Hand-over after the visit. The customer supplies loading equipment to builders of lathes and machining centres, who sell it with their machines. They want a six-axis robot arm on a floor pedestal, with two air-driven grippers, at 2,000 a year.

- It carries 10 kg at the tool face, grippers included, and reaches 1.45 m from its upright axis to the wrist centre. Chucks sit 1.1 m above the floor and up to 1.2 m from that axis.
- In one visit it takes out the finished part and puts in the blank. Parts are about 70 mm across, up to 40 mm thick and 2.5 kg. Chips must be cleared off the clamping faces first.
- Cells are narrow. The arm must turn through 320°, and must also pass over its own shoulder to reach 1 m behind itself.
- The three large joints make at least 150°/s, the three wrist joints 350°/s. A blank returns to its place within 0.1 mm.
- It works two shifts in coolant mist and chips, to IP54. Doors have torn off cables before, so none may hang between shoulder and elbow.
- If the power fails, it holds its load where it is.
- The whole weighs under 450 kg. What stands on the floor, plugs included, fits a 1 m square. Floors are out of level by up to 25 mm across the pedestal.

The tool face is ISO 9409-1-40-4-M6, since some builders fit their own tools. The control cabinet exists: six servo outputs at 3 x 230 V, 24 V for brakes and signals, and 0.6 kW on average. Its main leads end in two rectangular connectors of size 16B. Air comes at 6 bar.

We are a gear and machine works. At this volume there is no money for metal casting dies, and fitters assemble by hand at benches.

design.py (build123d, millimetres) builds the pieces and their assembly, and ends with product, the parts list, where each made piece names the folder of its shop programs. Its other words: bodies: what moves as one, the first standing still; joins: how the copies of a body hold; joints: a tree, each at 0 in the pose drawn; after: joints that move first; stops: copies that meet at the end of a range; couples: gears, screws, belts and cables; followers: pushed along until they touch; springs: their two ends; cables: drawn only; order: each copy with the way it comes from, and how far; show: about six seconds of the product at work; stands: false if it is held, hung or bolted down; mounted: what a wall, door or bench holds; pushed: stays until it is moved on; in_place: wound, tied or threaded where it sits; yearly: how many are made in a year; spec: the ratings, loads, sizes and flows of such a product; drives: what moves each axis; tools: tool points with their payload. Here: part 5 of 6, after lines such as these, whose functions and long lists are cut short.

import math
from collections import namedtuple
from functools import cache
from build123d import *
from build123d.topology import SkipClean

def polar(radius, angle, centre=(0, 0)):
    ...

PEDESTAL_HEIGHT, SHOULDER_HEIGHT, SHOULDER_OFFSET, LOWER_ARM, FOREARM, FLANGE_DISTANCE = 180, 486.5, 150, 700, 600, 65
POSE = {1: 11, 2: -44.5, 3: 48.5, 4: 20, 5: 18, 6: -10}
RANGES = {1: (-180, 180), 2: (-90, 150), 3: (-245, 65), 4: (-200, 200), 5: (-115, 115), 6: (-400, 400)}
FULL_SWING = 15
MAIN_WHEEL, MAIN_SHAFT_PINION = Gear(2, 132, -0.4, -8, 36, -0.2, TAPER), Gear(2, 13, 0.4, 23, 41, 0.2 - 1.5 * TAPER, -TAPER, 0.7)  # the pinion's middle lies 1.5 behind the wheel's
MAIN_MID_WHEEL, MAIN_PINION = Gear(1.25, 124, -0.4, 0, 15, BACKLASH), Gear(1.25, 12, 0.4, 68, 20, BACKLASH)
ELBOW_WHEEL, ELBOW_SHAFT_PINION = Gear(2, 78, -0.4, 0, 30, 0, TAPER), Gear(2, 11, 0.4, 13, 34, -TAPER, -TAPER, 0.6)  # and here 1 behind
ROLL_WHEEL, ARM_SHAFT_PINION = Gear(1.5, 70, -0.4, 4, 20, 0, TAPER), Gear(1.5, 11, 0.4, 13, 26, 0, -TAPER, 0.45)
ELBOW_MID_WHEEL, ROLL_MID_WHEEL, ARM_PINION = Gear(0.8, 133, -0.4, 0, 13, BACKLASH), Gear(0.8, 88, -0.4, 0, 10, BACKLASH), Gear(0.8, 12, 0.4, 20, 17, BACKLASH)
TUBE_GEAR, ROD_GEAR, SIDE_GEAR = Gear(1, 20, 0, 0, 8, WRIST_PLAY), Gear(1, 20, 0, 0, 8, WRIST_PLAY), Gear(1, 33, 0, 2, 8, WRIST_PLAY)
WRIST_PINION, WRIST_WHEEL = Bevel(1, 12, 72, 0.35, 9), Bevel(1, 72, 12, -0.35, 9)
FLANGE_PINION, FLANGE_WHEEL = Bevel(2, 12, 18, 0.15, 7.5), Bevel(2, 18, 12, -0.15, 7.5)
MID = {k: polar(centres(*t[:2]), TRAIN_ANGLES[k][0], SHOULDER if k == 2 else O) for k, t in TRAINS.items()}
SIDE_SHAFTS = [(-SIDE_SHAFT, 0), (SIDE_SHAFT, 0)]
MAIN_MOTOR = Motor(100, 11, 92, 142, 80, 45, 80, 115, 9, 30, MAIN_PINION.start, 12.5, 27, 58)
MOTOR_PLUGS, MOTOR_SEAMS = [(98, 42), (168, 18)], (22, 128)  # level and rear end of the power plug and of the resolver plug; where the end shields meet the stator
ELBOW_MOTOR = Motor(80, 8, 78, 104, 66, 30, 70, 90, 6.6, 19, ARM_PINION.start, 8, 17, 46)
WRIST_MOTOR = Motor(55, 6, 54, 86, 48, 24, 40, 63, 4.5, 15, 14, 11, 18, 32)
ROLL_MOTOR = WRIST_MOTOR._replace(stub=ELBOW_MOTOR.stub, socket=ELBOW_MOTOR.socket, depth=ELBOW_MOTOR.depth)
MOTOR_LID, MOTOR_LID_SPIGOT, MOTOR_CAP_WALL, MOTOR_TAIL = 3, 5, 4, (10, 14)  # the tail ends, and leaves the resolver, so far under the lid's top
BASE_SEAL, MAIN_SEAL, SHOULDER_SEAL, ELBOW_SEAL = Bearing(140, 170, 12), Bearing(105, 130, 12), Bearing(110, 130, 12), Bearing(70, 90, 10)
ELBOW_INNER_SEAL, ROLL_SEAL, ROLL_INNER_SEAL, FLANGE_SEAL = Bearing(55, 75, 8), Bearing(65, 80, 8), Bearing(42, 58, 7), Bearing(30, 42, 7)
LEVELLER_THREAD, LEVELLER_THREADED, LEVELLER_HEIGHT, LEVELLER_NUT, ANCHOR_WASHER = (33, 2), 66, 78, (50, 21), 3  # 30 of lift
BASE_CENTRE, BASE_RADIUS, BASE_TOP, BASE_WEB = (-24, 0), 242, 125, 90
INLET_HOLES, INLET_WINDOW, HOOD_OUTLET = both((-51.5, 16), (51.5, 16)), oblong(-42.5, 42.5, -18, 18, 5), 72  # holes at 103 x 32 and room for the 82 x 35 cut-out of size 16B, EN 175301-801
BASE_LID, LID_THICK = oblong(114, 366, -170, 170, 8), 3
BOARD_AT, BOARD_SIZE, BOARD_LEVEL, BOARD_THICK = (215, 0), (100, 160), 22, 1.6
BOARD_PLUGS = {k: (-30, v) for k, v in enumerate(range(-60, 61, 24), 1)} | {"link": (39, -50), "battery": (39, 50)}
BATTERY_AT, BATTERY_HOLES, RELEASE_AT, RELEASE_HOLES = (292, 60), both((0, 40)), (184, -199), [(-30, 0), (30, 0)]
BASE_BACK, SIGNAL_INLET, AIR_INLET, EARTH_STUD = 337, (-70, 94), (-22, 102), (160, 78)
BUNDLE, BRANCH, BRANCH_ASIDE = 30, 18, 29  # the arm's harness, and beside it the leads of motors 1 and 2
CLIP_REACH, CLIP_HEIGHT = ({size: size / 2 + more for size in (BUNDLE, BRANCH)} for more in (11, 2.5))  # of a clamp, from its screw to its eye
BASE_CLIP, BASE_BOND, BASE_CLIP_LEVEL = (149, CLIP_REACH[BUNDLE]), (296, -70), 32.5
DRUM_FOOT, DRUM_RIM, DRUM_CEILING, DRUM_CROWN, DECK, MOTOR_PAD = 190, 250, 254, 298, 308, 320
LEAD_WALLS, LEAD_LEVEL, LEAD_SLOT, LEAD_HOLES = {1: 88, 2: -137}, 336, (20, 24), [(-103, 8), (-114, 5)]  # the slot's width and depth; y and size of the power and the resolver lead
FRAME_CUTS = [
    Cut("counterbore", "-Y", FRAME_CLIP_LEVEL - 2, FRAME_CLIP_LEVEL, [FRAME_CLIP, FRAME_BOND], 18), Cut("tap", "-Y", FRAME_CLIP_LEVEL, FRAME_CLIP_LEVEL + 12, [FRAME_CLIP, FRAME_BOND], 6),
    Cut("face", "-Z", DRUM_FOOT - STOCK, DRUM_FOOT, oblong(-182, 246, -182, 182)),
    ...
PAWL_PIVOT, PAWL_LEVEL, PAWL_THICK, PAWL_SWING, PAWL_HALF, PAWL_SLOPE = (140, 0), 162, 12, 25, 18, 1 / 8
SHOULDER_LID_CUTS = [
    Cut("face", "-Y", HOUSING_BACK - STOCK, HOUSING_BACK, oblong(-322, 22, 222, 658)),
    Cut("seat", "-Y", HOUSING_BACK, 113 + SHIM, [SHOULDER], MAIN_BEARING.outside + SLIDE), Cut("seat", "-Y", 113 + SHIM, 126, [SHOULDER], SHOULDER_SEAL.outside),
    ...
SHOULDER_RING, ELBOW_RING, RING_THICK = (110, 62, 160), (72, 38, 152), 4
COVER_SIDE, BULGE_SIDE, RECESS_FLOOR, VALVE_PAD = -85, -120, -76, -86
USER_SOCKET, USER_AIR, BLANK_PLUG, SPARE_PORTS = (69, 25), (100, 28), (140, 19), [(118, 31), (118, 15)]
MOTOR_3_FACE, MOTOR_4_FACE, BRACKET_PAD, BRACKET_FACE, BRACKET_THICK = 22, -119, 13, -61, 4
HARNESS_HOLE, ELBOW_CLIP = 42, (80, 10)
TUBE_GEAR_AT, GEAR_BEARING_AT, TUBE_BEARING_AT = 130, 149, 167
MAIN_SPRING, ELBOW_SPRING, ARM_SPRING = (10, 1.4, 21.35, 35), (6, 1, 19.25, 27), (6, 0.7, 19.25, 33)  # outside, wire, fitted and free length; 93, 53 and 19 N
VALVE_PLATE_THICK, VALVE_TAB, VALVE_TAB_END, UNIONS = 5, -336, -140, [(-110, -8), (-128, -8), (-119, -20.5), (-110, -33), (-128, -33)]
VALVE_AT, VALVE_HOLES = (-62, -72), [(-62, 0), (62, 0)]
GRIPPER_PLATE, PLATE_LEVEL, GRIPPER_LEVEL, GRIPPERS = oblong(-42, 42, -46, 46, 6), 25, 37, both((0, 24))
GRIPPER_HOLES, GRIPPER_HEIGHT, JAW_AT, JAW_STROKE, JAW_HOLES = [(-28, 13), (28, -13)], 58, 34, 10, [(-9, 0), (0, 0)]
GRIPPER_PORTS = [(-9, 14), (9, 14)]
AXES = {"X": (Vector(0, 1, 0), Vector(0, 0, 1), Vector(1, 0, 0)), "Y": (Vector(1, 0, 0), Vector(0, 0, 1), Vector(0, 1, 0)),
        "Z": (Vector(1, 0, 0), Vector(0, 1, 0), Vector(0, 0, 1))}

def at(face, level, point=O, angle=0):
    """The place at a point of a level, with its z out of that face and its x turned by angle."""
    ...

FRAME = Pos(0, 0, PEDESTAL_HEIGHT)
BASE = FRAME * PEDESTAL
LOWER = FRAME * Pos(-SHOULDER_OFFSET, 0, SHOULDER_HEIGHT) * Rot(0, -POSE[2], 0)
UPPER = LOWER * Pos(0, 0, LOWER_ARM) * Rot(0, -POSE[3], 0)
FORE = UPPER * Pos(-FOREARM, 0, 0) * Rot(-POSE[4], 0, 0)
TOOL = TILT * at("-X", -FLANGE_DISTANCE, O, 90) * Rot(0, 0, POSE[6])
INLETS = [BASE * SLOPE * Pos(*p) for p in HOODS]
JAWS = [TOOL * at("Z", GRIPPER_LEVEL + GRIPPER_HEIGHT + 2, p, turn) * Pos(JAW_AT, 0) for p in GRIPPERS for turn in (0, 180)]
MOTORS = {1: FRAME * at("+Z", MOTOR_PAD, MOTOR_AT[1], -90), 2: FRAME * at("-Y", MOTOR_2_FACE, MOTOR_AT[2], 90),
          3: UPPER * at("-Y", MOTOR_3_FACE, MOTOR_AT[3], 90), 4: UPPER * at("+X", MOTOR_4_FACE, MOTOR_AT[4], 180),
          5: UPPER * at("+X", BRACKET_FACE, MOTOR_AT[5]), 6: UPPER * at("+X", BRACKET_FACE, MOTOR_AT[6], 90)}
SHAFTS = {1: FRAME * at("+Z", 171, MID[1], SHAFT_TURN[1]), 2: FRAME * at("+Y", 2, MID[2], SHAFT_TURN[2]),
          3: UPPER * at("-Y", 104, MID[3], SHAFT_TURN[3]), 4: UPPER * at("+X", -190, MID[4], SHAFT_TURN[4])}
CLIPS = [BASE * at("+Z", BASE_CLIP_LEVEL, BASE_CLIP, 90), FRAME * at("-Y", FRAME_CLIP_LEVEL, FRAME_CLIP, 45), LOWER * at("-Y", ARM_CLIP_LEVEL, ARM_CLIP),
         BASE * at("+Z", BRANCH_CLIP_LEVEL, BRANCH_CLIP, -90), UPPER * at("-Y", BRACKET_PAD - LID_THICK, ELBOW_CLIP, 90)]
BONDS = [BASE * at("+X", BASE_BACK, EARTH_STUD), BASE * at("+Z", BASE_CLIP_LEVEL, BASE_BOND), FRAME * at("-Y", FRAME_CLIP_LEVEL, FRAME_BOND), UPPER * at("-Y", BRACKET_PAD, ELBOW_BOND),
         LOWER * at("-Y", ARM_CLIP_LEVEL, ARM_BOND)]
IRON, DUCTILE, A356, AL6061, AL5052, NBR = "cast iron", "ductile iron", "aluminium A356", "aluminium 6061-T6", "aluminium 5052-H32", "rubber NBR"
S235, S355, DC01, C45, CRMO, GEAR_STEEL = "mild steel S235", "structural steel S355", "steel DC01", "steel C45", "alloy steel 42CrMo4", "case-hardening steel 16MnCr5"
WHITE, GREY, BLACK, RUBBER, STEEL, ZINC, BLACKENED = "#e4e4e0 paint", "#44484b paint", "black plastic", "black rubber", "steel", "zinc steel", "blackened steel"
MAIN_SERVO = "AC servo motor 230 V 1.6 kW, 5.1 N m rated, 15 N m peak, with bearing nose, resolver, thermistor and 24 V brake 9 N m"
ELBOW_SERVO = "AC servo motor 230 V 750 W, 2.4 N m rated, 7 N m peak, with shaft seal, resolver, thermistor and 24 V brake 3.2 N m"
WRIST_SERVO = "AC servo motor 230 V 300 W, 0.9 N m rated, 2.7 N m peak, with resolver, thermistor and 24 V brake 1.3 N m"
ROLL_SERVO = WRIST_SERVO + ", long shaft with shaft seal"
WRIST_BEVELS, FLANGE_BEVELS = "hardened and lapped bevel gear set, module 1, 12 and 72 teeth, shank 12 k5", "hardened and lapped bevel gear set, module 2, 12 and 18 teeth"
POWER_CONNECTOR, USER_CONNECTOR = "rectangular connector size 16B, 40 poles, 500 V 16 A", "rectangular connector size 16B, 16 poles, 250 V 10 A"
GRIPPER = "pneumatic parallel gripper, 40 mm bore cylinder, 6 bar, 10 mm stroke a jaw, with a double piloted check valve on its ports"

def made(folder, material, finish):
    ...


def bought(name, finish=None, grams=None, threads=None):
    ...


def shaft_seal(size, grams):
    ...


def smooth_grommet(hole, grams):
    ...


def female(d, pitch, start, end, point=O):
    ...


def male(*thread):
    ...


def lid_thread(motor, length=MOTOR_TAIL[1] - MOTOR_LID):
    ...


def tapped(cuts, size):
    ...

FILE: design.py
def many(piece, last, first=1):
    return [f"{piece}-{k}" for k in range(first, last + 1)]


def where(place, *point):
    return [round(v, 4) for v in (place * Pos(*point or (0, 0, 0))).position]


def way(place, direction="+Z"):
    direction = AXES[direction[1]][2] * int(direction[0] + "1") if isinstance(direction, str) else Vector(direction).normalized()
    return [round(v, 7) for v in (place * Pos(direction)).position - place.position]


def hinge(name, on, place, moves=None):
    return {"name": name, "type": "hinge", "on": on, "moves": moves or name, "at": where(place), "axis": way(place)}


def axis(k, on, moves, place):
    return hinge(f"axis {k}", on, place, moves) | {"range": [end - POSE[k] for end in RANGES[k]]}


def geared(follows, drive, sense, own, other, *between):
    return {"follows": follows, "drive": drive, "ratio": sense * other.teeth / own.teeth, "between": list(between)}


def pressed(into, *copies):
    return [[copy, into, "press"] for copy in copies]


def put(copies, place=None, direction="+Z", travel=60):
    step = {"put": [copies] if isinstance(copies, str) else copies}
    return step | ({"from": way(place, direction), "travel": travel} if place else {})


def hooked_in(copy, place, *moves):
    return put(copy) | {"path": [[v * length for v in way(place, direction)] for direction, length in moves]}


def group(name, first, *steps):
    return {"group": name, "steps": [put(first), *steps]}


def balls(bearing, k=1):
    return [f"{bearing} bearing inner ring-{k}", f"{bearing} bearing outer ring-{k}"]


def servo(size, k):
    return [f"{size} motor stator-{k}", f"{size} motor rotor-{k}"]


LINKS = {"base": BASE, "frame": FRAME, "lower arm": LOWER, "upper arm": UPPER, "flange": TOOL}


def via(link, *stations, place=None):
    """Stations of a cable, each a point and a direction in a link's coordinates."""
    return [[link, where(place or LINKS[link], *point), way(place or LINKS[link], direction)] for point, direction in stations]


def strand(stations, radius, angle):
    """One cable of a bundle: it keeps its place beside the middle line round every bend."""
    out, heading = [], Vector(stations[0][2])
    aside = heading.cross(Vector(0, 0, 1)).normalized().rotate(Axis((0, 0, 0), heading), angle) * radius
    for link, point, direction in stations:
        turned_to = Vector(direction)
        aside -= (heading + turned_to) * (aside.dot(turned_to) / (1 + heading.dot(turned_to)))
        heading = turned_to
        out.append([link, list(Vector(point) + aside), direction])
    return out


def in_clamp(link, k, half=8):
    """The two stations between which the harness runs straight through a clamp's eye."""
    return via(link, *(((-CLIP_REACH[BUNDLE], y, CLIP_HEIGHT[BUNDLE]), "+Y") for y in (-half, half)), place=CLIPS[k])


def cable(d, finish, *runs):
    return {"d": d, "finish": finish, "through": [station for run in runs for station in run]}


ORANGE, GREEN, BLUE, PALE, CREAM, YELLOW = "#d8701e plastic", "#2e7d46 plastic", "#1f6fd6 plastic", "#a9adb0 plastic", "#b9b8ac plastic", "#c9cf55 plastic"
RISER = via("base", ((BASE_CLIP[0] + 9, 0, BASE_CLIP_LEVEL + CLIP_HEIGHT[BUNDLE]), "-X"), ((50, 0, 50), "-X"), ((0, 0, 100), "+Z"), ((0, 0, 296), "+Z"))
# Slack for the twist of axes 1, 2 and 3: a bow and a loop behind the teardrop cover, and a loop in the elbow's motor room
BASE_BOW = via("frame", ((28, 0, 353), (1, -0.3, 0.9)), ((54, -70, 392), (-0.4, -1, 0.2)), ((-24, -103, 398), (-1, 0.3, 0.1)))
SHOULDER_LOOP = via("frame", ((-142, -94, 450), (-1, -0.3, -0.3)), ((-201, -101, 488), (-0.1, 0.3, 1)), ((-159, -44, 512), (0.8, 0.9, -1)), ((-SHOULDER_OFFSET, 10, SHOULDER_HEIGHT), "+Y"))
ELBOW_LOOP = via("upper arm", ((0, BRACKET_PAD - LID_THICK, 0), "-Y"), ((-5, -17, 1), (-0.3, -1, 0.2)), ((5, -56, 26), (0.9, -0.6, 1)), ((43, -50, 56), (1, 0.9, 0.5)),
                 ((58, -9, 65), "+Y"), ((99, 37, 60), (1, 0.2, 0.1)), ((145, 32, 37), (0.6, -0.5, -1)), ((137, 5, -7), (-1, -0.7, -0.8)))
# The harness from one clamp to the next, across each of the three axes
SPANS = {1: RISER + BASE_BOW + in_clamp("frame", 1),
         2: SHOULDER_LOOP + via("lower arm", ((0, 152, 0), "+Y"), ((0, 191, 40), "+Z"), ((0, 184, 110), (0, -0.08, 1))) + in_clamp("lower arm", 2, 60),
         3: via("lower arm", ((0, 186, LOWER_ARM - 35), "+Z"), ((0, 151, LOWER_ARM), "-Y"), ((0, 80, LOWER_ARM), "-Y")) + ELBOW_LOOP + in_clamp("upper arm", 4)}
HARNESS = SPANS[1] + SPANS[2] + SPANS[3]
PAST_FRAME_CLIP, PAST_ARM_CLIP = len(SPANS[1]), len(SPANS[1] + SPANS[2])
MOTOR_BRANCH = strand(RISER, BRANCH_ASIDE, 180)
# For each motor, its power lead and its resolver lead: the bows that take the twist of axis 1, and the ways from the elbow's clamp
LEAD_WAYS = {
    1: ([((-13, -45, 366), (-1, -0.7, 0.9)), ((6, -116, 358), (1, 0.1, -0.7))], [((-36, -54, 351), (-0.7, -0.6, 1)), ((-1, -117, 353), (1, 0.1, -0.9))]),
    2: ([((-5, -53, 357), (0.3, -1, 0.8)), ((-45, -116, 349), (-1, 0.1, -0.5))], [((9, -51, 366), (0.1, -1, 0.3)), ((-42, -112, 340), (-1, -0.3, -0.4))]),
    3: ([((50, -34, -15), (0.3, -1, 0.2)), ((54, -66, -32), (0, -0.9, -1))], [((55, -34, -44), (0.5, -1, -0.4)), ((63, -90, -37), (0.2, -1, -0.3))]),
    4: ([((20, -11, -54), (-1, 0.4, -0.1))], [((15, -12, -44), (-0.7, -0.3, -1))]),
    5: ([((23, -3, -12), (-0.9, 0.3, -1))], [((27, 2, -9), (-0.8, 0.3, -1))]),
    6: ([], [])}
TUBE_LOOP = via("upper arm", ((-410, -104, -26), (-1, 0.3, -0.4)), ((-455, -90, -54), (-1, 0.2, -0.85)), ((-520, -80, -106), (-1, 0, -0.55)), ((-590, -80, -124), "-X"),
                ((-660, -82, -82), (-0.7, 0, 1))) + via("flange", ((52, -74, 28), (1, 0.1, 0)))
TUBE_TIE = (-240, *UNIONS[2])  # it gathers the tubes between the valves and the unions
TOOL_PORTS = [(50, y + v, GRIPPER_LEVEL + z) for _, y in GRIPPERS for v, z in GRIPPER_PORTS] + [(68, 0, 31)]
TOOL_BOWS = [(70, -58, 44), (70, -44, 50), (64, -14, 58), (64, -4, 66), (80, -26, 24)]  # where the tubes clear the nozzle
DUCT = (575, -40, 12 - PEDESTAL_HEIGHT)  # where the floor leads enter the cable duct


def from_inlet(k, pole):
    """From a pole of the power inlet (0) or the user inlet (1) across the connector bay."""
    side, along = 2 * k - 1, 9 * pole - 27
    return via("base", ((along, 0, -12), "-Z"), place=INLETS[k]) + via("base", ((240 + 0.7 * along, side * 150, 58 - 0.3 * along), (-0.5, -side, 0.15)), ((200 + along, side * 85, 84), (-0.7, -side, 0)))


def at_bond(link, k, angle, sense):
    """Leaving (1) or reaching (-1) the lug of an earth stud."""
    return via(link, ((*polar(6, angle), 1.5), [sense * v for v in (*polar(1, angle), 0.8)]), place=BONDS[k])


def from_board(plug):
    u, v = BOARD_PLUGS[plug]
    return via("base", ((BOARD_AT[0] + u, BOARD_AT[1] + v, BOARD_LEVEL + BOARD_THICK), "+Z"))


def main_motor_leads(k, which):
    """From the top of the riser through a grommet to the power plug (0) or the resolver plug (1)."""
    level, y, z = MOTOR_PLUGS[which][0], LEAD_HOLES[which][0], LEAD_LEVEL
    if k == 1:
        run = via("frame", *LEAD_WAYS[k][which], ((74, y, z), "+X"), ((96, y, z), "+X"), ((124 + 8 * which, -76, z + 4), "+Y"), ((108, -36, z + 22), (-0.2, 1, 0.9)), ((106, 2, MOTOR_PAD + level - 30), "+Z"))
        return run + via("frame", ((50, -57, level), "+X"), place=MOTORS[k])
    run = via("frame", *LEAD_WAYS[k][which], ((-124, y, z), "-X"), ((-145, y, z), "-X"))
    if which:
        return run + via("frame", ((-158, -130, z - 6), (-0.2, -1, -0.7)), ((-168, -156, 306), (-0.3, -1, -0.3))) + via("frame", ((50, -57, level), "+X"), place=MOTORS[k])
    return run + via("frame", ((63, -70, level), "+Y"), place=MOTORS[k])


def arm_motor_leads(k, which):
    run = via("upper arm", *LEAD_WAYS[k][which])
    if k == 3:
        return run + via("upper arm", ((ELBOW_MOTOR.cap / 2 + 5, 11, ELBOW_MOTOR.length + 13 + 8 * which), "-Y"), place=MOTORS[k])
    side, (x, z) = 1 if k == 5 else -1, (WRIST_MOTOR.cap / 2 + 5.5, WRIST_MOTOR.length + 10 + 8 * which)
    return run + via("upper arm", ((x, side * 11, z), (0, -side, 0)), place=MOTORS[k])


def cable_tie(link, point, direction, radius=9.5):
    """A band round the five tubes, at one of their stations."""
    band = [((*polar(radius, angle), 0), (*polar(1, angle + 90), 0)) for angle in range(0, 361, 90)]
    return cable(2.5, BLACK, via(link, *band, place=Location(Plane(point, z_dir=direction))))


def floor_lead(d, finish, start, stations, lane):
    return cable(d, finish, start, via("base", *stations, ((DUCT[0], DUCT[1] + lane, DUCT[2]), (0.6, 0, -1))))


product = {
    "name": "Six-axis industrial robot arm, 1.45 m, 10 kg, on its pedestal with two grippers",
    "yearly": 2000,
    "pieces": {
        "Floor plate": made("floor_plate", S235, GREY),
        "Pedestal wall": made("pedestal_wall", S235, GREY),
        "Pedestal back": made("pedestal_back", S235, GREY),
        "Pedestal top": made("pedestal_top", S235, GREY),
        "Levelling sleeve": bought("hollow levelling screw M33x2, threaded over its length", BLACKENED, 400, male(*LEVELLER_THREAD, LEVELLER_THREADED, 0)),
        "Levelling lock nut": bought("lock nut M33x2", ZINC, 220, female(*LEVELLER_THREAD, 0, LEVELLER_NUT[1])),
        "Anchor washer": bought("ISO7089 M16"),
        "Anchor stud": bought("floor anchor M16 with its nut, cut off at the floor", ZINC, 220),
        "Floor screw": bought("ISO4762 M16x14", BLACKENED),
        "Foot pin": bought("ISO2338 20x40"),
        "Foot diamond pin": bought("diamond locating pin 20 x 40, hardened", STEEL, 75),
        "Foot washer": bought("ISO7089 M16"),
        "Foot bolt": bought("ISO4762 M16x55", BLACKENED),
        "Base": made("base", IRON, WHITE),
        "Base sealing cap": bought("sealing cap VK 170x15", RUBBER, 250) | {"material": NBR},
        "Pin hole plug": bought("rubber plug for a 20 hole", RUBBER, 9) | {"material": NBR},
        "Stop pin": made("stop_pin", CRMO, WHITE),
        "Stop pawl": made("stop_pawl", S355, WHITE),
        "Pawl screw": bought("shoulder screw ISO 7379, 10 x 16, M8", BLACKENED, 24, male(8, 1.25, 0, -13)),
        "Sync pin": bought("ISO2338 5x16"),
        "Base gasket": made("base_gasket", NBR, RUBBER),
        "Base lid": made("base_lid", DC01, WHITE),
        "Base lid screw": bought("ISO7380 M6x12", WHITE),
        "Measurement board": made("measurement_board", "FR4", "green plastic"),
        "Board screw": bought("ISO4762 M4x8", BLACKENED),
        "Backup battery": bought("lithium backup pack 3.6 V with plug", "blue plastic", 110),
        "Battery screw": bought("ISO4762 M4x10", BLACKENED),
        "Brake release": bought("six-button switch pad 24 V 2 A under a guard", BLACK, 60),
        "Brake release screw": bought("ISO4762 M4x10", BLACKENED),
        "Option plate": made("option_plate", DC01, "black paint"),
        "Option plate screw": bought("ISO4762 M4x10", ZINC),
        "Power inlet": bought(POWER_CONNECTOR, "aluminium", 220),
        "Power hood": bought(POWER_CONNECTOR, "#8d8a88 paint", 320),
        "User inlet": bought(USER_CONNECTOR, "#6f7885 paint", 220),
        "User hood": bought(USER_CONNECTOR, "#6f7885 paint", 300),
        "Inlet screw": bought("ISO4762 M4x10", ZINC),
        "Signal connector": bought("round signal connector M20, socket with plug, 24 V", "#d9d8c8 plastic", 90, male(20, 1.5, 0, -15)),
        "Air inlet": bought("push-in bulkhead fitting M14x1", "blue plastic", 30, male(14, 1, 0, -15)),
        "Earth lug": bought("ring terminal M6 on a toothed washer", ZINC, 1),
        "Earth screw": bought("ISO4762 M6x10", ZINC),
        "Base axle": made("base_axle", CRMO, STEEL),
        "Base axle screw": bought("ISO4762 M12x55", BLACKENED),
        "Frame": made("frame", IRON, WHITE) | tapped(FRAME_CUTS, 12),
        "Shoulder axle": made("shoulder_axle", CRMO, STEEL),
        "Main final wheel": made("main_final_wheel", GEAR_STEEL, STEEL),
        "Wheel screw": bought("ISO4762 M10x30", BLACKENED),
        "Axle pin": bought("diamond locating pin 8 x 20, hardened", STEEL, 7),
        "Base bearing cone": bought("tapered roller bearing 32928, 140x190x32", STEEL, 1700),
        "Base bearing cup": bought("tapered roller bearing 32928, 140x190x32", STEEL, 850),
        "Main bearing cone": bought("tapered roller bearing 32922, 110x150x25", STEEL, 830),
        "Main bearing cup": bought("tapered roller bearing 32922, 110x150x25", STEEL, 420),
        "Base seal": shaft_seal(BASE_SEAL, 110),
        "Main seal": shaft_seal(MAIN_SEAL, 75),
        "Shoulder seal": shaft_seal(SHOULDER_SEAL, 65),
        "Main needle bearing": bought("needle roller bearing NK 20/16, 20x28x16", STEEL, 27),
        "Bottom plate": made("bottom_plate", IRON, WHITE),
        "Bottom plate screw": bought("ISO4762 M8x25", WHITE),
        "Shoulder lid": made("shoulder_lid", IRON, WHITE) | tapped(SHOULDER_LID_CUTS, 12),
        "Shoulder lid screw": bought("ISO4762 M8x25", WHITE),
        "Frame dowel": bought("ISO2338 8x20"),
        "Frame diamond pin": bought("diamond locating pin 8 x 20, hardened", STEEL, 7),
        "Oil plug": bought("screw plug DIN 908 M20x1.5 with seal", BLACKENED, 40, male(20, 1.5, 0, -10)),
        "Filler plug": bought("breather plug M20x1.5 with dipstick and seal", BLACKENED, 45, male(20, 1.5, 0, -10)),
        "Teardrop gasket": made("teardrop_gasket", NBR, RUBBER),
        "Teardrop cover": made("teardrop_cover", A356, WHITE),
        "Teardrop screw": bought("ISO4762 M6x16", ZINC),
        "Teardrop disc screw": bought("ISO7380 M8x8", WHITE),
        "Lead grommet": bought("split slide-in cable grommet 20x24 for leads of 8 and 5", RUBBER, 8) | {"material": NBR},
        "Harness clamp": bought("rubber-lined cable clamp DIN 3016, 30x15", ZINC, 18),
        "Branch clamp": bought("rubber-lined cable clamp DIN 3016, 18x15", ZINC, 12),
        "Harness plate": made("harness_plate", DC01, ZINC),
        "Harness grommet": smooth_grommet(HARNESS_HOLE, 2),
        "Harness nut": bought("CLINCH M6", ZINC),
        "Harness screw": bought("ISO4762 M6x12", ZINC),

        "Elbow clamp screw, thread lock": bought("ISO4762 M6x12", ZINC),
        "Lower arm": made("lower_arm", A356, WHITE),
        "Shoulder pressure ring": made("shoulder_pressure_ring", S355, BLACKENED),
        "Elbow pressure ring": made("elbow_pressure_ring", S355, BLACKENED),
        "Shoulder grommet": smooth_grommet(SHOULDER_RING[1], 3),
        "Elbow grommet": smooth_grommet(ELBOW_RING[1], 2),
        "Shoulder axle screw": bought("ISO4762 M10x40", BLACKENED),
        "Elbow axle screw": bought("ISO4762 M8x30", BLACKENED),
        "Shoulder sealing cap": bought("sealing cap VK 130x12", WHITE, 140) | {"material": NBR},
        "Elbow sealing cap": bought("sealing cap VK 90x10", WHITE, 65) | {"material": NBR},
        "Core plug": bought("cup core plug 80", WHITE, 60),
        "Elbow axle": made("elbow_axle", CRMO, STEEL),
        "Elbow final wheel": made("elbow_final_wheel", GEAR_STEEL, STEEL),
        "Elbow housing": made("elbow_housing", A356, WHITE),
        "Forearm tube": made("forearm_tube", A356, WHITE),
        "Elbow bearing cone": bought("tapered roller bearing 32914, 70x100x20", STEEL, 320),
        "Elbow bearing cup": bought("tapered roller bearing 32914, 70x100x20", STEEL, 170),
        "Arm bearing cone": bought("tapered roller bearing 32912, 60x85x17", STEEL, 190),
        "Arm bearing cup": bought("tapered roller bearing 32912, 60x85x17", STEEL, 100),
        "Roll bearing cone": bought("tapered roller bearing 32909, 45x68x15", STEEL, 120),
        "Roll bearing cup": bought("tapered roller bearing 32909, 45x68x15", STEEL, 65),
        "Elbow seal": shaft_seal(ELBOW_SEAL, 35),
        "Elbow inner seal": shaft_seal(ELBOW_INNER_SEAL, 20),
        "Roll seal": shaft_seal(ROLL_SEAL, 20),
        "Roll inner seal": shaft_seal(ROLL_INNER_SEAL, 12),
        "Base shim": bought("shim ring 172x190x0.5, chosen at assembly", STEEL, 20),
        "Shoulder shim": bought("shim ring 136x150x0.5, chosen at assembly", STEEL, 12),
        "Elbow shim": bought("shim ring 90x100x0.5, chosen at assembly", STEEL, 6),
        "Roll shim": bought("shim ring 60x68x0.5, chosen at assembly", STEEL, 3),
        "Tilt housing": made("tilt_housing", DUCTILE, WHITE),
        "Elbow needle bearing": bought("needle roller bearing HK 1612, 16x22x12", STEEL, 12),
        "Arm needle bearing": bought("needle roller bearing HK 1212, 12x18x12", STEEL, 9),
        "Gear lid": made("gear_lid", A356, WHITE),
        "Gear lid screw": bought("ISO4762 M6x20", WHITE),
        "Front plate": made("front_plate", A356, WHITE),
        "Front plate screw": bought("ISO4762 M6x20", WHITE),
        "Arm dowel": bought("ISO2338 5x16"),
        "Arm diamond pin": bought("diamond locating pin 5 x 16, hardened", STEEL, 2),
        "Arm oil plug": bought("taper plug DIN 906 M8x1", BLACKENED, 2, male(8, 1, 0, -8)),
        "Stop buffer": bought("polyurethane buffer 25x10 with M6 stud", RUBBER, 14, male(6, 1, 0, -8)),
        "Sponge strip": bought("self-adhesive EPDM sponge strip 8 x 4, 230 long", RUBBER, 1) | {"material": "foam"},
        "Elbow gasket": made("elbow_gasket", NBR, RUBBER),
        "Elbow cover": made("elbow_cover", A356, WHITE),
        "Elbow cover screw": bought("ISO4762 M6x40", ZINC),
        "Tool flange": made("tool_flange", CRMO, STEEL),
        "Main pinion shaft": made("main_pinion_shaft", GEAR_STEEL, STEEL),
        "Elbow pinion shaft": made("elbow_pinion_shaft", GEAR_STEEL, STEEL),
        "Elbow key": bought("parallel key DIN 6885 A 6x6x16", STEEL, 4),
        "Arm pinion shaft": made("arm_pinion_shaft", GEAR_STEEL, STEEL),
        "Main intermediate wheel": made("main_intermediate_wheel", GEAR_STEEL, STEEL),
        "Elbow intermediate wheel": made("elbow_intermediate_wheel", GEAR_STEEL, STEEL),
        "Forearm intermediate wheel": made("forearm_intermediate_wheel", GEAR_STEEL, STEEL),
        "Main preload spring": made("main_preload_spring", "spring steel", STEEL),
        "Elbow preload spring": made("elbow_preload_spring", "spring steel", STEEL),
        "Arm preload spring": made("arm_preload_spring", "spring steel", STEEL),
        "Main thrust ball": bought("BALL 10"),
        "Arm thrust ball": bought("BALL 6"),
        "Deck adjusting screw": bought("ISO4026 M12x45", WHITE),
        "Lid adjusting screw": bought("ISO4026 M12x20", WHITE),
        "Adjuster nut": bought("ISO4035 M12", WHITE),
        "Thrust disc": made("thrust_disc", "bearing steel 100Cr6", STEEL),
        "Main motor stator": bought(MAIN_SERVO, WHITE, 5305, female(*lid_thread(MAIN_MOTOR))),
        "Main motor lid": bought(MAIN_SERVO, WHITE, 95, male(*lid_thread(MAIN_MOTOR, MOTOR_LID_SPIGOT))),
        "Main motor rotor": bought(MAIN_SERVO, STEEL, 1700),
        "Main motor screw": bought("ISO4762 M8x25", WHITE),
        "Main motor pinion": made("main_motor_pinion", GEAR_STEEL, STEEL),
        "Elbow motor stator": bought(ELBOW_SERVO, "black paint", 2340, female(*lid_thread(ELBOW_MOTOR))),
        "Elbow motor lid": bought(ELBOW_SERVO, "black paint", 60, male(*lid_thread(ELBOW_MOTOR, MOTOR_LID_SPIGOT))),
        "Elbow motor rotor": bought(ELBOW_SERVO, STEEL, 700),
        "Elbow motor screw": bought("ISO4762 M6x20", BLACKENED),
        "Roll motor stator": bought(ROLL_SERVO, "black paint", 970, female(*lid_thread(ROLL_MOTOR))),
        "Roll motor lid": bought(ROLL_SERVO, "black paint", 30, male(*lid_thread(ROLL_MOTOR, MOTOR_LID_SPIGOT))),
        "Roll motor rotor": bought(ROLL_SERVO, STEEL, 300),
        "Roll motor screw": bought("ISO4762 M4x16", BLACKENED),
        "Wrist motor stator": bought(WRIST_SERVO, "black paint", 970, female(*lid_thread(WRIST_MOTOR))),
        "Wrist motor lid": bought(WRIST_SERVO, "black paint", 30, male(*lid_thread(WRIST_MOTOR, MOTOR_LID_SPIGOT))),
        "Wrist motor rotor": bought(WRIST_SERVO, STEEL, 300),
        "Wrist motor screw": bought("ISO4762 M4x14", BLACKENED),
        "Arm motor pinion": made("arm_motor_pinion", GEAR_STEEL, STEEL),
        "Main motor O-ring": bought("ORING 77.5x1.5", RUBBER) | {"material": NBR},
        "Elbow motor O-ring": bought("ORING 67.5x1.5", RUBBER) | {"material": NBR},
        "Wrist motor O-ring": bought("ORING 37.5x1.5", RUBBER) | {"material": NBR},
        "Motor bracket": made("motor_bracket", S235, ZINC),
        "Motor bracket screw": bought("ISO4762 M6x16", BLACKENED),
        "Nut plate": made("nut_plate", S235, ZINC),
        "Long motor pulley": made("long_motor_pulley", C45, STEEL),
        "Short motor pulley": made("short_motor_pulley", C45, STEEL),
        "Tube pulley": made("tube_pulley", AL6061, "aluminium"),
        "Rod pulley": made("rod_pulley", AL6061, "aluminium"),
        "Pulley clamp screw": bought("ISO4762 M4x20", BLACKENED),
        "Pulley bearing inner ring": bought("BEARING 6801"),
        "Pulley bearing outer ring": bought("BEARING 6801"),
        "Rod clip": bought("DIN6799 7"),
        "Tilt belt": bought("toothed belt HTD 385-5M-9", RUBBER, 15) | {"material": "rubber CR"},
        "Flange belt": bought("toothed belt HTD 295-5M-9", RUBBER, 12) | {"material": "rubber CR"},
        "Forearm axle": made("forearm_axle", CRMO, WHITE),
        "Forearm screw": bought("ISO4762 M6x16", BLACKENED),
        "Forearm final wheel": made("forearm_final_wheel", GEAR_STEEL, STEEL),
        "Drive tube": made("drive_tube", C45, STEEL),
        "Drive rod": made("drive_rod", "hardened shaft steel", STEEL),
        "Tube bearing inner ring": bought("BEARING 6002"),
        "Tube bearing outer ring": bought("BEARING 6002"),
        "Gear bearing inner ring": bought("BEARING 6804"),
        "Gear bearing outer ring": bought("BEARING 6804"),
        "Rod needle bearing": bought("needle roller bearing HK 0810, 8x12x10", STEEL, 3),
        "Tube gear": made("tube_gear", GEAR_STEEL, STEEL),
        "Rod gear": made("rod_gear", GEAR_STEEL, STEEL),
        "Wrist fork": made("wrist_fork", A356, WHITE),
        "Grease plug": bought("ISO4026 M6x6", BLACKENED),
        "Wrist screw": bought("ISO4762 M6x20", BLACKENED),
        "Side gear": made("side_gear", GEAR_STEEL, STEEL),
        "Wrist bevel pinion": bought(WRIST_BEVELS, STEEL, 100),
        "Wrist bevel wheel": bought(WRIST_BEVELS, STEEL, 200),
        "Wrist wheel shim": made("wrist_wheel_shim", DC01, STEEL),
        "Wrist wheel dowel": bought("ISO2338 5x10"),
        "Wrist wheel screw": bought("ISO4762 M4x8", BLACKENED),
        "Pinion shim": bought("shim ring 12x15x0.5, chosen at assembly", STEEL, 0.3),
        "Pinion bearing inner ring": bought("needle roller and angular ball bearing NKIA 5901, 12x24x16", STEEL, 12),
        "Pinion bearing outer ring": bought("needle roller and angular ball bearing NKIA 5901, 12x24x16", STEEL, 28),
        "Side bearing inner ring": bought("BEARING 6901"),
        "Side bearing outer ring": bought("BEARING 6901"),
        "Side spacer": made("side_spacer", C45, STEEL),
        "Spacer screw": bought("ISO4026 M6x12"),
        "Tilt bearing inner ring": bought("sealed ball bearing 61806-2RS, 30x42x7", STEEL, 10),
        "Tilt bearing outer ring": bought("sealed ball bearing 61806-2RS, 30x42x7", STEEL, 16),
        "Drive trunnion": made("drive_trunnion", CRMO, STEEL),
        "Trunnion pin": bought("diamond locating pin 5 x 16, hardened", STEEL, 2),
        "Trunnion screw": bought("ISO4762 M8x35", BLACKENED),
        "Tilt shim": bought("shim ring 30x33x2, chosen at assembly", STEEL, 2.3),
        "Idler trunnion": made("idler_trunnion", CRMO, STEEL),
        "Idler shaft": made("idler_shaft", GEAR_STEEL, STEEL),
        "Idler shim": bought("shim ring 10x14x0.5, chosen at assembly", STEEL, 0.3),
        "Idler bearing inner ring": bought("BEARING 6900"),
        "Idler bearing outer ring": bought("BEARING 6900"),
        "Wrist cover": made("wrist_cover", AL6061, WHITE),
        "Wrist cover screw": bought("ISO4762 M3x8", WHITE),
        "Wrist cover plug": bought("ISO7380 M5x6", WHITE),
        "Flange bevel pinion": bought(FLANGE_BEVELS, STEEL, 17),
        "Flange bevel wheel": bought(FLANGE_BEVELS, STEEL, 50),
        "Flange shim": bought("shim ring 16x28x0.5, chosen at assembly", STEEL, 1.6),
        "Flange end washer": bought("countersunk end washer 19 x 2.5 for M4", BLACKENED, 5),
        "Flange end screw": bought("ISO10642 M4x12", BLACKENED),
        "Flange seal": shaft_seal(FLANGE_SEAL, 8),
        "Flange bearing inner ring": bought("sealed ball bearing 61905-2RS, 25x42x9", STEEL, 16),
        "Flange bearing outer ring": bought("sealed ball bearing 61905-2RS, 25x42x9", STEEL, 26),
        "Flange spacer": made("flange_spacer", C45, STEEL),
        "Flange sleeve": made("flange_sleeve", C45, STEEL),
        "Nose screw": bought("set screw with cone point ISO 4027 M4x5", BLACKENED, 0.3, male(4, 0.7, 0, -3.2)),
        "User plug": bought("angled round connector M20, 24 V", BLACK, 60, male(20, 1.5, 0, -6)),
        "Air elbow": bought("push-in elbow fitting M14x1", BLACK, 25, male(14, 1, 0, -6)),
        "Blanking plug": bought("blanking plug M20x1.5", "white plastic", 8, male(20, 1.5, 0, -6)),
        "Spare port screw": bought("ISO4762 M6x6", WHITE),
        "Valve plate": made("valve_plate", AL5052, WHITE),
        "Valve plate screw": bought("ISO7380 M6x16", BLACKENED),
        "Valve block": bought("valve manifold 24 V, 1 W a coil: two 5/2 valves with two coils each, which keep their last position, and one 3/2 valve with spring return", BLACK, 450),
        "Valve block screw": bought("ISO4762 M4x12", BLACKENED),
        "Valve box": made("valve_box", AL5052, WHITE),
        "Valve box screw": bought("ISO4762 M6x16", ZINC),
        "Tube union": bought("push-in bulkhead union M10x1 for 6 mm tube", BLACK, 10, male(10, 1, 0, -15)),
        "Tool adapter": made("tool_adapter", AL6061, "aluminium"),
        "Tool pin": bought("ISO2338 6x40"),
        "Gripper plate": made("gripper_plate", AL6061, "aluminium"),
        "Tool screw": bought("ISO4762 M6x35", BLACKENED),
        "Gripper body": bought(GRIPPER, "#77705f paint", 520),
        "Gripper jaw": bought(GRIPPER, BLACKENED, 45, [t for p in JAW_HOLES for t in female(4, 0.7, 0, -11, p)]),
        "Gripper screw": bought("ISO4762 M4x16", BLACKENED),
        "Finger": made("finger", S355, BLACKENED),
        "Finger screw": bought("ISO4762 M4x16", BLACKENED),
        "Blow nozzle": bought("angled blow nozzle with M6 stud", "chrome", 45, male(6, 1, 0, -8)),
    },
    "bodies": {
        "base": ["Floor plate-1"],
        "frame": ["Earth lug-3", "Earth screw-3", "Frame-1", "Base bearing cup-1", *many("Main bearing cup", 3), "Base seal-1", *many("Main seal", 2), "Shoulder seal-1",
            *many("Main needle bearing", 4), "Bottom plate-1", *many("Bottom plate screw", 13), "Shoulder lid-1", *many("Shoulder lid screw", 13),
            *many("Frame dowel", 2), *many("Frame diamond pin", 2), *many("Oil plug", 4), "Teardrop gasket-1", "Teardrop cover-1", *many("Teardrop screw", 9),
            *many("Lead grommet", 2), "Harness clamp-2", "Harness screw-2", "Base shim-1", "Shoulder shim-1", *many("Stop buffer", 2),
            "Deck adjusting screw-1", "Lid adjusting screw-1", *many("Adjuster nut", 2), *many("Main motor stator", 2), *many("Main motor lid", 2), *many("Main motor screw", 8),
            *many("Main motor O-ring", 2), "Filler plug-1", "Pawl screw-1", "Sync pin-1", "Teardrop disc screw-1"],
        "stop pawl": ["Stop pawl-1"],
        "upper arm": ["Earth lug-4", "Earth screw-4", "Harness plate-1", "Harness grommet-1", *many("Harness screw", 4, 3), "Elbow housing-1", "Elbow bearing cup-1",
            "Harness nut-1", "Harness clamp-4", "Elbow clamp screw, thread lock-1",
            *many("Arm bearing cup", 2), "Roll bearing cup-1", "Elbow seal-1", "Elbow inner seal-1", "Roll seal-1", "Roll inner seal-1", "Elbow shim-1", "Roll shim-1",
            *many("Elbow needle bearing", 2), *many("Arm needle bearing", 2), "Gear lid-1", *many("Gear lid screw", 9), "Front plate-1", *many("Front plate screw", 7), *many("Arm dowel", 2),
            *many("Arm diamond pin", 2), *many("Arm oil plug", 4), *many("Stop buffer", 4, 3), "Sponge strip-1", "Elbow gasket-1", "Elbow cover-1", *many("Elbow cover screw", 6),
            *many("Thrust disc", 2), "Elbow motor stator-1", *many("Elbow motor screw", 4), "Roll motor stator-1", *many("Roll motor screw", 4), *many("Wrist motor stator", 2),
            "Elbow motor lid-1", "Roll motor lid-1", *many("Wrist motor lid", 2),
            *many("Wrist motor screw", 8), "Elbow motor O-ring-1", "Wrist motor O-ring-1", "Motor bracket-1", *many("Motor bracket screw", 3), *many("Nut plate", 2),
            "Tilt belt-1", "Flange belt-1", "User plug-1", "Air elbow-1", "Blanking plug-1", *many("Spare port screw", 2), "Valve plate-1", *many("Valve plate screw", 3),
            "Valve block-1", *many("Valve block screw", 2), "Valve box-1", *many("Valve box screw", 2), *many("Tube union", 5)],
        "lower arm": ["Shoulder axle-1", "Main final wheel-2", *many("Wheel screw", 20, 11), *many("Main bearing cone", 3, 2), "Lower arm-1",
            *many("Shoulder axle screw", 12), *many("Elbow axle screw", 9), "Shoulder sealing cap-1", "Elbow sealing cap-1", "Core plug-1", "Elbow axle-1",
            "Elbow final wheel-1", "Elbow bearing cone-1", "Arm bearing cone-1", *many("Axle pin", 5, 3), "Shoulder pressure ring-1", "Elbow pressure ring-1",
            "Shoulder grommet-1", "Elbow grommet-1", "Harness clamp-3", "Harness screw-5", "Earth lug-5", "Earth screw-5"],
        "forearm": ["Forearm tube-1", "Arm bearing cone-2", "Roll bearing cone-1", "Arm dowel-3", *many("Arm diamond pin", 4, 3), "Forearm axle-1", *many("Forearm screw", 8),
            "Forearm final wheel-1", *many("Tube bearing outer ring", 2), "Wrist fork-1", *many("Wrist screw", 4), *many("Side bearing outer ring", 2), *many("Pinion bearing outer ring", 2),
            *many("Side spacer", 2), *many("Spacer screw", 2), *many("Tilt bearing outer ring", 2), "Idler bearing outer ring-1", *many("Wrist cover", 2),
            *many("Wrist cover screw", 12), *many("Wrist cover plug", 2), "Grease plug-1", "Gear bearing outer ring-1", *many("Stop buffer", 6, 5)],
        "tilt": ["Tilt housing-1", "Arm needle bearing-3", "Wrist bevel wheel-1", *many("Tilt bearing inner ring", 2), "Drive trunnion-1", "Trunnion pin-1", "Trunnion screw-1",
            "Tilt shim-1", "Idler trunnion-1", *many("Flange bearing outer ring", 2), "Flange spacer-1", *many("Nose screw", 2), "Flange seal-1",
            "Wrist wheel shim-1", "Wrist wheel dowel-1", *many("Wrist wheel screw", 5)],
        "flange": ["Tool flange-1", "Flange shim-1", "Flange bevel wheel-1", *many("Flange bearing inner ring", 2), "Tool adapter-1", "Tool pin-1", "Gripper plate-1",
            "Flange sleeve-1", "Flange end washer-1", "Flange end screw-1", *many("Tool screw", 4), *many("Gripper body", 2), *many("Gripper screw", 4), "Blow nozzle-1"],
        "shaft 1": ["Main pinion shaft-1", "Main intermediate wheel-1", "Main preload spring-1", "Main thrust ball-1"],
        "shaft 2": ["Main pinion shaft-2", "Main intermediate wheel-2", "Main preload spring-2", "Main thrust ball-2"],
        "shaft 3": ["Elbow pinion shaft-1", "Elbow key-1", "Elbow intermediate wheel-1", "Elbow preload spring-1", "Arm thrust ball-1"],
        "shaft 4": ["Arm pinion shaft-1", "Forearm intermediate wheel-1", "Arm preload spring-1", "Arm thrust ball-2"],
        "rotor 1": ["Main motor rotor-1", "Main motor pinion-1"],
        "rotor 2": ["Main motor rotor-2", "Main motor pinion-2"],
        "rotor 3": ["Elbow motor rotor-1", "Arm motor pinion-1"],
        "rotor 4": ["Roll motor rotor-1", "Arm motor pinion-2"],
        "rotor 5": ["Wrist motor rotor-1", "Long motor pulley-1"],
        "rotor 6": ["Wrist motor rotor-2", "Short motor pulley-1"],
        "drive tube": ["Tube pulley-1", "Pulley clamp screw-1", "Drive tube-1", *many("Tube bearing inner ring", 2), *many("Rod needle bearing", 2), "Tube gear-1",
            "Gear bearing inner ring-1", "Pulley bearing inner ring-1"],
        "drive rod": ["Rod pulley-1", "Pulley clamp screw-2", "Pulley bearing outer ring-1", "Drive rod-1", "Rod clip-1", "Rod gear-1"],
        "side shaft 5": ["Side gear-1", "Wrist bevel pinion-1", "Pinion shim-1", "Pinion bearing inner ring-1", "Side bearing inner ring-1"],
        "side shaft 6": ["Side gear-2", "Wrist bevel pinion-2", "Pinion shim-2", "Pinion bearing inner ring-2", "Side bearing inner ring-2"],
        "idler": ["Wrist bevel wheel-2", "Idler shaft-1", "Idler bearing inner ring-1", "Flange bevel pinion-1", "Idler shim-1",
            "Wrist wheel shim-2", "Wrist wheel dowel-2", *many("Wrist wheel screw", 10, 6)],
        "jaw 1": ["Gripper jaw-1", "Finger-1", *many("Finger screw", 2)],
        "jaw 2": ["Gripper jaw-2", "Finger-2", *many("Finger screw", 4, 3)],
        "jaw 3": ["Gripper jaw-3", "Finger-3", *many("Finger screw", 6, 5)],
        "jaw 4": ["Gripper jaw-4", "Finger-4", *many("Finger screw", 8, 7)],
    },
    "joins": [
        *([a, b, "weld"] for a in ("Pedestal wall-1", "Pedestal back-1") for b in ("Floor plate-1", "Pedestal top-1")), ["Pedestal back-1", "Pedestal wall-1", "weld"],  # MAG fillets
        *pressed("Pedestal top-1", "Foot pin-1", "Foot diamond pin-1"), *pressed("Base-1", "Base sealing cap-1", "Stop pin-1", *many("Pin hole plug", 2)), ["Sponge strip-1", "Elbow housing-1", "glue"],
        *pressed("Base axle-1", "Base bearing cone-1", "Main bearing cone-1", *many("Axle pin", 2)),
        *pressed("Shoulder axle-1", "Main bearing cone-2", "Main bearing cone-3", *many("Axle pin", 4, 3)),
        *pressed("Frame-1", "Main bearing cup-1", "Main bearing cup-2", "Main seal-1", "Main seal-2", "Main needle bearing-2", "Main needle bearing-3",
                 *many("Frame dowel", 2), *many("Frame diamond pin", 2)), *pressed("Harness plate-1", "Harness nut-1"),
        *pressed("Bottom plate-1", "Sync pin-1", "Base seal-1", "Main needle bearing-1"),
        *pressed("Shoulder lid-1", "Shoulder seal-1", "Main needle bearing-4"),
        *(join for k in (1, 2) for join in pressed(f"Main pinion shaft-{k}", f"Main intermediate wheel-{k}") + pressed(f"Main motor rotor-{k}", f"Main motor pinion-{k}")),
        *pressed("Lower arm-1", "Shoulder sealing cap-1", "Elbow sealing cap-1", "Core plug-1"),
        ["Shoulder grommet-1", "Shoulder pressure ring-1", "snap"], ["Elbow grommet-1", "Elbow pressure ring-1", "snap"], ["Harness grommet-1", "Harness plate-1", "snap"],
        *pressed("Elbow axle-1", "Elbow final wheel-1", "Elbow bearing cone-1", "Arm bearing cone-1", "Axle pin-5"),
        *pressed("Elbow housing-1", "Arm bearing cup-1", "Elbow inner seal-1", "Roll inner seal-1", "Elbow needle bearing-2", "Arm needle bearing-2",
                 *many("Arm dowel", 2), *many("Arm diamond pin", 2)),
        *pressed("Gear lid-1", "Elbow seal-1", "Elbow needle bearing-1"), *pressed("Front plate-1", "Arm bearing cup-2", "Roll seal-1", "Arm needle bearing-1"),
        *pressed("Elbow pinion shaft-1", "Elbow intermediate wheel-1"), *pressed("Arm pinion shaft-1", "Forearm intermediate wheel-1"),
        *pressed("Elbow motor rotor-1", "Arm motor pinion-1"), *pressed("Roll motor rotor-1", "Arm motor pinion-2"),
        *pressed("Wrist motor rotor-1", "Long motor pulley-1"), *pressed("Wrist motor rotor-2", "Short motor pulley-1"),
        *pressed("Forearm axle-1", "Forearm final wheel-1", "Arm bearing cone-2", "Roll bearing cone-1", "Tube bearing outer ring-2"),
        *pressed("Forearm tube-1", "Tube bearing outer ring-1", "Gear bearing outer ring-1", "Arm dowel-3", *many("Arm diamond pin", 4, 3)),
        *pressed("Drive tube-1", "Tube gear-1", *many("Tube bearing inner ring", 2), "Pulley bearing inner ring-1"), *pressed("Drive rod-1", "Rod gear-1"),
        *pressed("Tube gear-1", "Gear bearing inner ring-1", *many("Rod needle bearing", 2)), *pressed("Rod pulley-1", "Pulley bearing outer ring-1"),
        ["Tube pulley-1", "Drive tube-1", "clamp"], ["Rod pulley-1", "Drive rod-1", "clamp"],
        *pressed("Wrist fork-1", *many("Side bearing outer ring", 2), *many("Pinion bearing outer ring", 2), *many("Tilt bearing outer ring", 2)), *pressed("Wrist cover-2", "Idler bearing outer ring-1"),
        *(join for k in (1, 2) for join in pressed(f"Wrist bevel pinion-{k}", f"Side gear-{k}", f"Pinion bearing inner ring-{k}", f"Side bearing inner ring-{k}")),
        *pressed("Tilt housing-1", "Drive trunnion-1", "Idler trunnion-1", "Flange seal-1"),
        *pressed("Drive trunnion-1", "Trunnion pin-1", "Tilt bearing inner ring-1", "Wrist wheel dowel-1"), *pressed("Idler trunnion-1", "Tilt bearing inner ring-2", "Arm needle bearing-3"),
        *pressed("Idler shaft-1", "Wrist wheel dowel-2", "Flange bevel pinion-1"),
        *pressed("Tool flange-1", "Flange bevel wheel-1", "Tool pin-1", *many("Flange bearing inner ring", 2)),
    ],
    "joints": [
        axis(1, "base", "frame", FRAME * at("+Z", 220)), axis(2, "frame", "lower arm", LOWER * at("-Y", 50)),
        axis(3, "lower arm", "upper arm", UPPER * at("-Y", 75)) | {"after": {"axis 2": FULL_SWING - POSE[2]}},
        axis(4, "upper arm", "forearm", UPPER * at("-X", -160)), axis(5, "forearm", "tilt", FORE * at("-Y", 0)), axis(6, "tilt", "flange", TOOL * at("+Z", -30)),
        hinge("shaft 1", "frame", FRAME * at("+Z", 220, MID[1])), hinge("shaft 2", "frame", FRAME * at("-Y", 50, MID[2])),
        hinge("shaft 3", "upper arm", UPPER * at("-Y", 75, MID[3])), hinge("shaft 4", "upper arm", UPPER * at("+X", -160, MID[4])),
        *(hinge(f"rotor {k}", "frame" if k < 3 else "upper arm", place) for k, place in MOTORS.items()),
        hinge("drive tube", "forearm", FORE * at("+X", TUBE_BEARING_AT + 4)), hinge("drive rod", "forearm", FORE * at("+X", GEAR_BEARING_AT + 2)),
        hinge("side shaft 5", "forearm", FORE * at("+X", 80, SIDE_SHAFTS[0])), hinge("side shaft 6", "forearm", FORE * at("+X", 80, SIDE_SHAFTS[1])),
        hinge("idler", "forearm", FORE * at("+Y", 51)), hinge("stop pawl", "frame", FRAME * at("+Z", PAWL_LEVEL - PAWL_THICK / 2, PAWL_PIVOT)) | {"range": [-PAWL_SWING, PAWL_SWING]},
        *({"name": f"jaw {k}", "type": "slide", "on": "flange", "moves": f"jaw {k}", "at": where(place), "axis": way(place, "-X"), "range": [0, JAW_STROKE]} for k, place in enumerate(JAWS, 1)),
    ],
    "stops": [{"joint": f"jaw {k}", "at": end, "between": [f"Gripper jaw-{k}", f"Gripper body-{(k + 1) // 2}"]} for k in (1, 2, 3, 4) for end in (0, JAW_STROKE)]
             + [{"joint": "stop pawl", "at": end, "between": ["Stop pawl-1", "Bottom plate-1"]} for end in (-PAWL_SWING, PAWL_SWING)],
    "followers": [{"joint": "stop pawl", "between": ["Stop pawl-1", "Stop pin-1"], "pushed": True}],
    "couples": [  # each holds with the other axes at rest; axis 4 also carries tube and rod round, and axis 5 the idler, which the controller allows for
        geared("shaft 1", "axis 1", 1, MAIN_SHAFT_PINION, MAIN_WHEEL, "Main pinion shaft-1", "Main final wheel-1"),
        geared("shaft 2", "axis 2", -1, MAIN_SHAFT_PINION, MAIN_WHEEL, "Main pinion shaft-2", "Main final wheel-2"),
        *(geared(f"rotor {k}", f"shaft {k}", -1, MAIN_PINION, MAIN_MID_WHEEL, f"Main motor pinion-{k}", f"Main intermediate wheel-{k}") for k in (1, 2)),
        geared("shaft 3", "axis 3", 1, ELBOW_SHAFT_PINION, ELBOW_WHEEL, "Elbow pinion shaft-1", "Elbow final wheel-1"),
        geared("rotor 3", "shaft 3", -1, ARM_PINION, ELBOW_MID_WHEEL, "Arm motor pinion-1", "Elbow intermediate wheel-1"),
        geared("shaft 4", "axis 4", 1, ARM_SHAFT_PINION, ROLL_WHEEL, "Arm pinion shaft-1", "Forearm final wheel-1"),
        geared("rotor 4", "shaft 4", -1, ARM_PINION, ROLL_MID_WHEEL, "Arm motor pinion-2", "Forearm intermediate wheel-1"),
        geared("side shaft 5", "axis 5", -1, WRIST_PINION, WRIST_WHEEL, "Wrist bevel pinion-1", "Wrist bevel wheel-1"),
        geared("drive tube", "side shaft 5", -1, TUBE_GEAR, SIDE_GEAR, "Tube gear-1", "Side gear-1"),
        {"follows": "rotor 5", "drive": "drive tube", "between": ["Long motor pulley-1", "Tube pulley-1"], "belt": "Tilt belt-1"},
        geared("idler", "axis 6", -1, FLANGE_PINION, FLANGE_WHEEL, "Flange bevel pinion-1", "Flange bevel wheel-1"),
        geared("side shaft 6", "idler", -1, WRIST_PINION, WRIST_WHEEL, "Wrist bevel pinion-2", "Wrist bevel wheel-2"),
        geared("drive rod", "side shaft 6", -1, ROD_GEAR, SIDE_GEAR, "Rod gear-1", "Side gear-2"),
        {"follows": "rotor 6", "drive": "drive rod", "between": ["Short motor pulley-1", "Rod pulley-1"], "belt": "Flange belt-1"},
    ],
    "drives": [
        {"joint": "axis 1", "by": servo("Main", 1), "rated": 500, "peak": 1400, "speed": 180, "brake": True},  # 105 : 1
        {"joint": "axis 2", "by": servo("Main", 2), "rated": 500, "peak": 1400, "speed": 180, "brake": True},  # 105 : 1
        {"joint": "axis 3", "by": servo("Elbow", 1), "rated": 180, "peak": 450, "speed": 185, "brake": True},  # 79 : 1
        {"joint": "axis 4", "by": servo("Roll", 1), "rated": 38, "peak": 100, "speed": 385, "brake": True},  # 47 : 1
        {"joint": "axis 5", "by": servo("Wrist", 1), "rated": 20, "peak": 45, "speed": 400, "brake": True, "with": "axis 4"},  # 32 : 1
        {"joint": "axis 6", "by": servo("Wrist", 2), "rated": 8, "peak": 20, "speed": 460, "brake": True, "with": "axis 5"},  # 47.5 : 1; it turns with axis 4 too
        *({"joint": f"jaw {k}", "by": [f"Gripper body-{(k + 1) // 2}", f"Gripper jaw-{k}"], "rated": 330, "peak": 360, "speed": 140} for k in (1, 2, 3, 4)),  # one piston drives both jaws of a gripper
    ],
    "tools": [{"on": "Tool flange-1", "at": where(TOOL), "payload_kg": 10}],
    "springs": [{"copy": f"{size} preload spring-{n}", "from": [f"shaft {k}", where(SHAFTS[k], 0, 0, foot)], "to": [f"shaft {k}", where(SHAFTS[k], 0, 0, foot + spring[2])]}
                for size, spring, foot, shafts in (("Main", MAIN_SPRING, 74, (1, 2)), ("Elbow", ELBOW_SPRING, 55.5, (3,)), ("Arm", ARM_SPRING, 40, (4,))) for n, k in enumerate(shafts, 1)],
    # Rails, all from the controller's cabinet, which fuses them, trips a drive on overload or by its thermistor,
    # and whose stop circuit drops the motor contactors and the brake rail:
    #   motors, 3 x 230 V from one servo drive each, by the power inlet: axes 1 and 2, 15 A peak, 1.5 mm2; axis 3, 8 A, and axis 4, 4 A, 0.75 mm2;
    #     the drives of axes 5 and 6 are limited to 2.5 A and 0.8 A, which give the peaks listed and spare the bevel gears
    #   brakes, 24 V 3 A, by the power inlet and the brake release; two cores in each motor's power cable, and two for its thermistor
    #   measurement board, 24 V 0.3 A with the RS-422 link, by the signal connector; one cable to each resolver;
    #     with the 24 V off, the 3.6 V pack feeds its controller, which wakes the resolvers in short bursts to count their turns
    #   valves, 24 V 0.25 A from the controller's outputs, by the user inlet and the user plug; air at 6 bar from the air inlet
    # Every lead through axes 1 to 3 is PUR robot cable rated for a torsion of +-360 degrees a metre, and the air tube is soft PU. The leads lie loose and greased, without ties.
    # Only the clamps and the two lead grommets grip them: they turn and slide in the axles and in the nylon grommets. Each span is clamped untwisted with its axis
    # in the middle of its range, at marks that leave at least 660 (the leads of motors 1 and 2: 600), 760 and 870 mm free across axes 1, 2 and 3
    "cables": [
        *(cable(8, PALE, from_inlet(0, k - 1), strand(MOTOR_BRANCH, 4.5, angle), main_motor_leads(k, 0)) for k, angle in ((1, 270), (2, 90))),
        *(cable(5, PALE, from_board(k), strand(MOTOR_BRANCH, 6, angle), main_motor_leads(k, 1)) for k, angle in ((1, 180), (2, 0))),
        *(cable(6, ORANGE, from_inlet(0, k - 1), strand(HARNESS, 11, 72 * k), arm_motor_leads(k, 0)) for k in (3, 4, 5, 6)),
        *(cable(5, GREEN, from_board(k), strand(HARNESS, 11, 72 * k + 32), arm_motor_leads(k, 1)) for k in (3, 4, 5, 6)),
        cable(6, PALE, from_inlet(1, 3), strand(HARNESS, 11, 137), via("upper arm", ((26, -7, 21), (0.1, -1, 0.9)), ((USER_SOCKET[0], RECESS_FLOOR + 6, USER_SOCKET[1]), "-Y"))),
        cable(8, BLUE, via("base", ((BASE_BACK - 15, *AIR_INLET), "-X"), ((210, -10, 100), "-X")), strand(HARNESS, 11, 176),
              via("upper arm", ((34, -12, -10), (-0.6, -0.5, 1)), ((69, -23, 34), (1, -0.1, -0.2)), ((USER_AIR[0], RECESS_FLOOR + 6, USER_AIR[1]), "-Y"))),
        cable(5, BLACK, via("base", ((27, 0, -12), "-Z"), place=INLETS[0]), via("base", ((225, -199, 30), "-X"), ((*RELEASE_AT, BASE_TOP - 14), "+Z"))),
        cable(5, CREAM, from_board("link"), via("base", ((BASE_BACK - 15, *SIGNAL_INLET), "+X"))),
        cable(3, BLACK, from_board("battery"), via("base", ((BATTERY_AT[0] - 17, BATTERY_AT[1], BOARD_LEVEL + 28), "+X"))),
        # protective earth, 2.5 mm2, from the power inlet to a stud in base, frame, lower arm and elbow
        cable(3.5, YELLOW, via("base", ((-34, 0, -12), "-Z"), place=INLETS[0]), via("base", ((250, -140, 80), (0.3, 1, -0.4))), at_bond("base", 1, -90, -1)),
        cable(3.5, YELLOW, at_bond("base", 1, 150, 1), strand(SPANS[1], 3, 0), via("frame", ((-86, -90, 473), (1, 0, 0.7))), at_bond("frame", 2, 110, -1)),
        cable(3.5, YELLOW, at_bond("frame", 2, -130, 1), strand(HARNESS, 3, 180)[PAST_FRAME_CLIP - 2:PAST_ARM_CLIP - 1], at_bond("lower arm", 4, -90, -1)),
        cable(3.5, YELLOW, at_bond("lower arm", 4, 90, 1), strand(HARNESS, 3, 180)[PAST_ARM_CLIP - 1:], at_bond("upper arm", 3, -110, -1)),
        # dress pack; its loop to the grippers allows the wrist less than its full ranges, which hold for the bare flange
        cable(6, BLACK, via("upper arm", ((USER_SOCKET[0], RECESS_FLOOR - 22.5, USER_SOCKET[1] - 34), (0, -0.6, -1)), ((76, -126, -27), (0.1, -0.4, -1)), ((76, -134, -56), "-Z"), ((50, -134, -86), "-X"),
                            ((24, -131, -54), "+Z"), ((47, -127, -26), "+X"), ((72, -126, -62), "-Z"), ((34, -126, -101), "-X"), ((VALVE_AT[0] + 50, -126, -95), "-X"))),
        cable(10, BLACK, via("upper arm", ((USER_AIR[0], RECESS_FLOOR - 20.5, USER_AIR[1] - 26), (0, -0.8, -1)), ((109, -130, -32), (0, -0.3, -1)), ((101, -130, -76), (-0.45, 0, -1)),
                             ((56, -128, -116), (-1, 0, -0.45)), ((4, -127, -130), "-X"), ((-36, -127, VALVE_AT[1] - 28.2), (-0.4, 0, 1)))),
        *(cable(6, BLUE if z > -25 else BLACK, via("upper arm", ((VALVE_AT[0] - 50, -122, VALVE_AT[1] + 23 - 11.5 * k), "-X"),
                                                    ((TUBE_TIE[0], 0.4 * y + 0.6 * TUBE_TIE[1], 0.4 * z + 0.6 * TUBE_TIE[2]), (-1, 0, 0.1)), ((VALVE_TAB + 15, y, z), "-X")))
          for k, (y, z) in enumerate(UNIONS)),

        *(cable(6, BLUE, via("upper arm", ((VALVE_TAB - 16, *union), "-X")), strand(TUBE_LOOP, 5.5, 72 * k), via("flange", (TOOL_BOWS[k], "+Y"), (port, (-1, 0.5, 0))))
          for k, (union, port) in enumerate(zip(UNIONS, TOOL_PORTS))),
        *(cable_tie(*TUBE_LOOP[k]) for k in (1, 2, 4)), cable_tie(*via("upper arm", (TUBE_TIE, "-X"))[0], 10.3),
        # floor leads: power, signal, air, user and earth
        floor_lead(22, "#807e7a plastic", via("base", ((92, 0, HOOD_OUTLET), "+X"), place=INLETS[0]), [((500, -150, -46), (1, 0.8, -1))], -20),
        floor_lead(9, CREAM, via("base", ((BASE_BACK + 70, *SIGNAL_INLET), "+X")), [((482, -70, 2), (0.4, 0, -1))], 0),
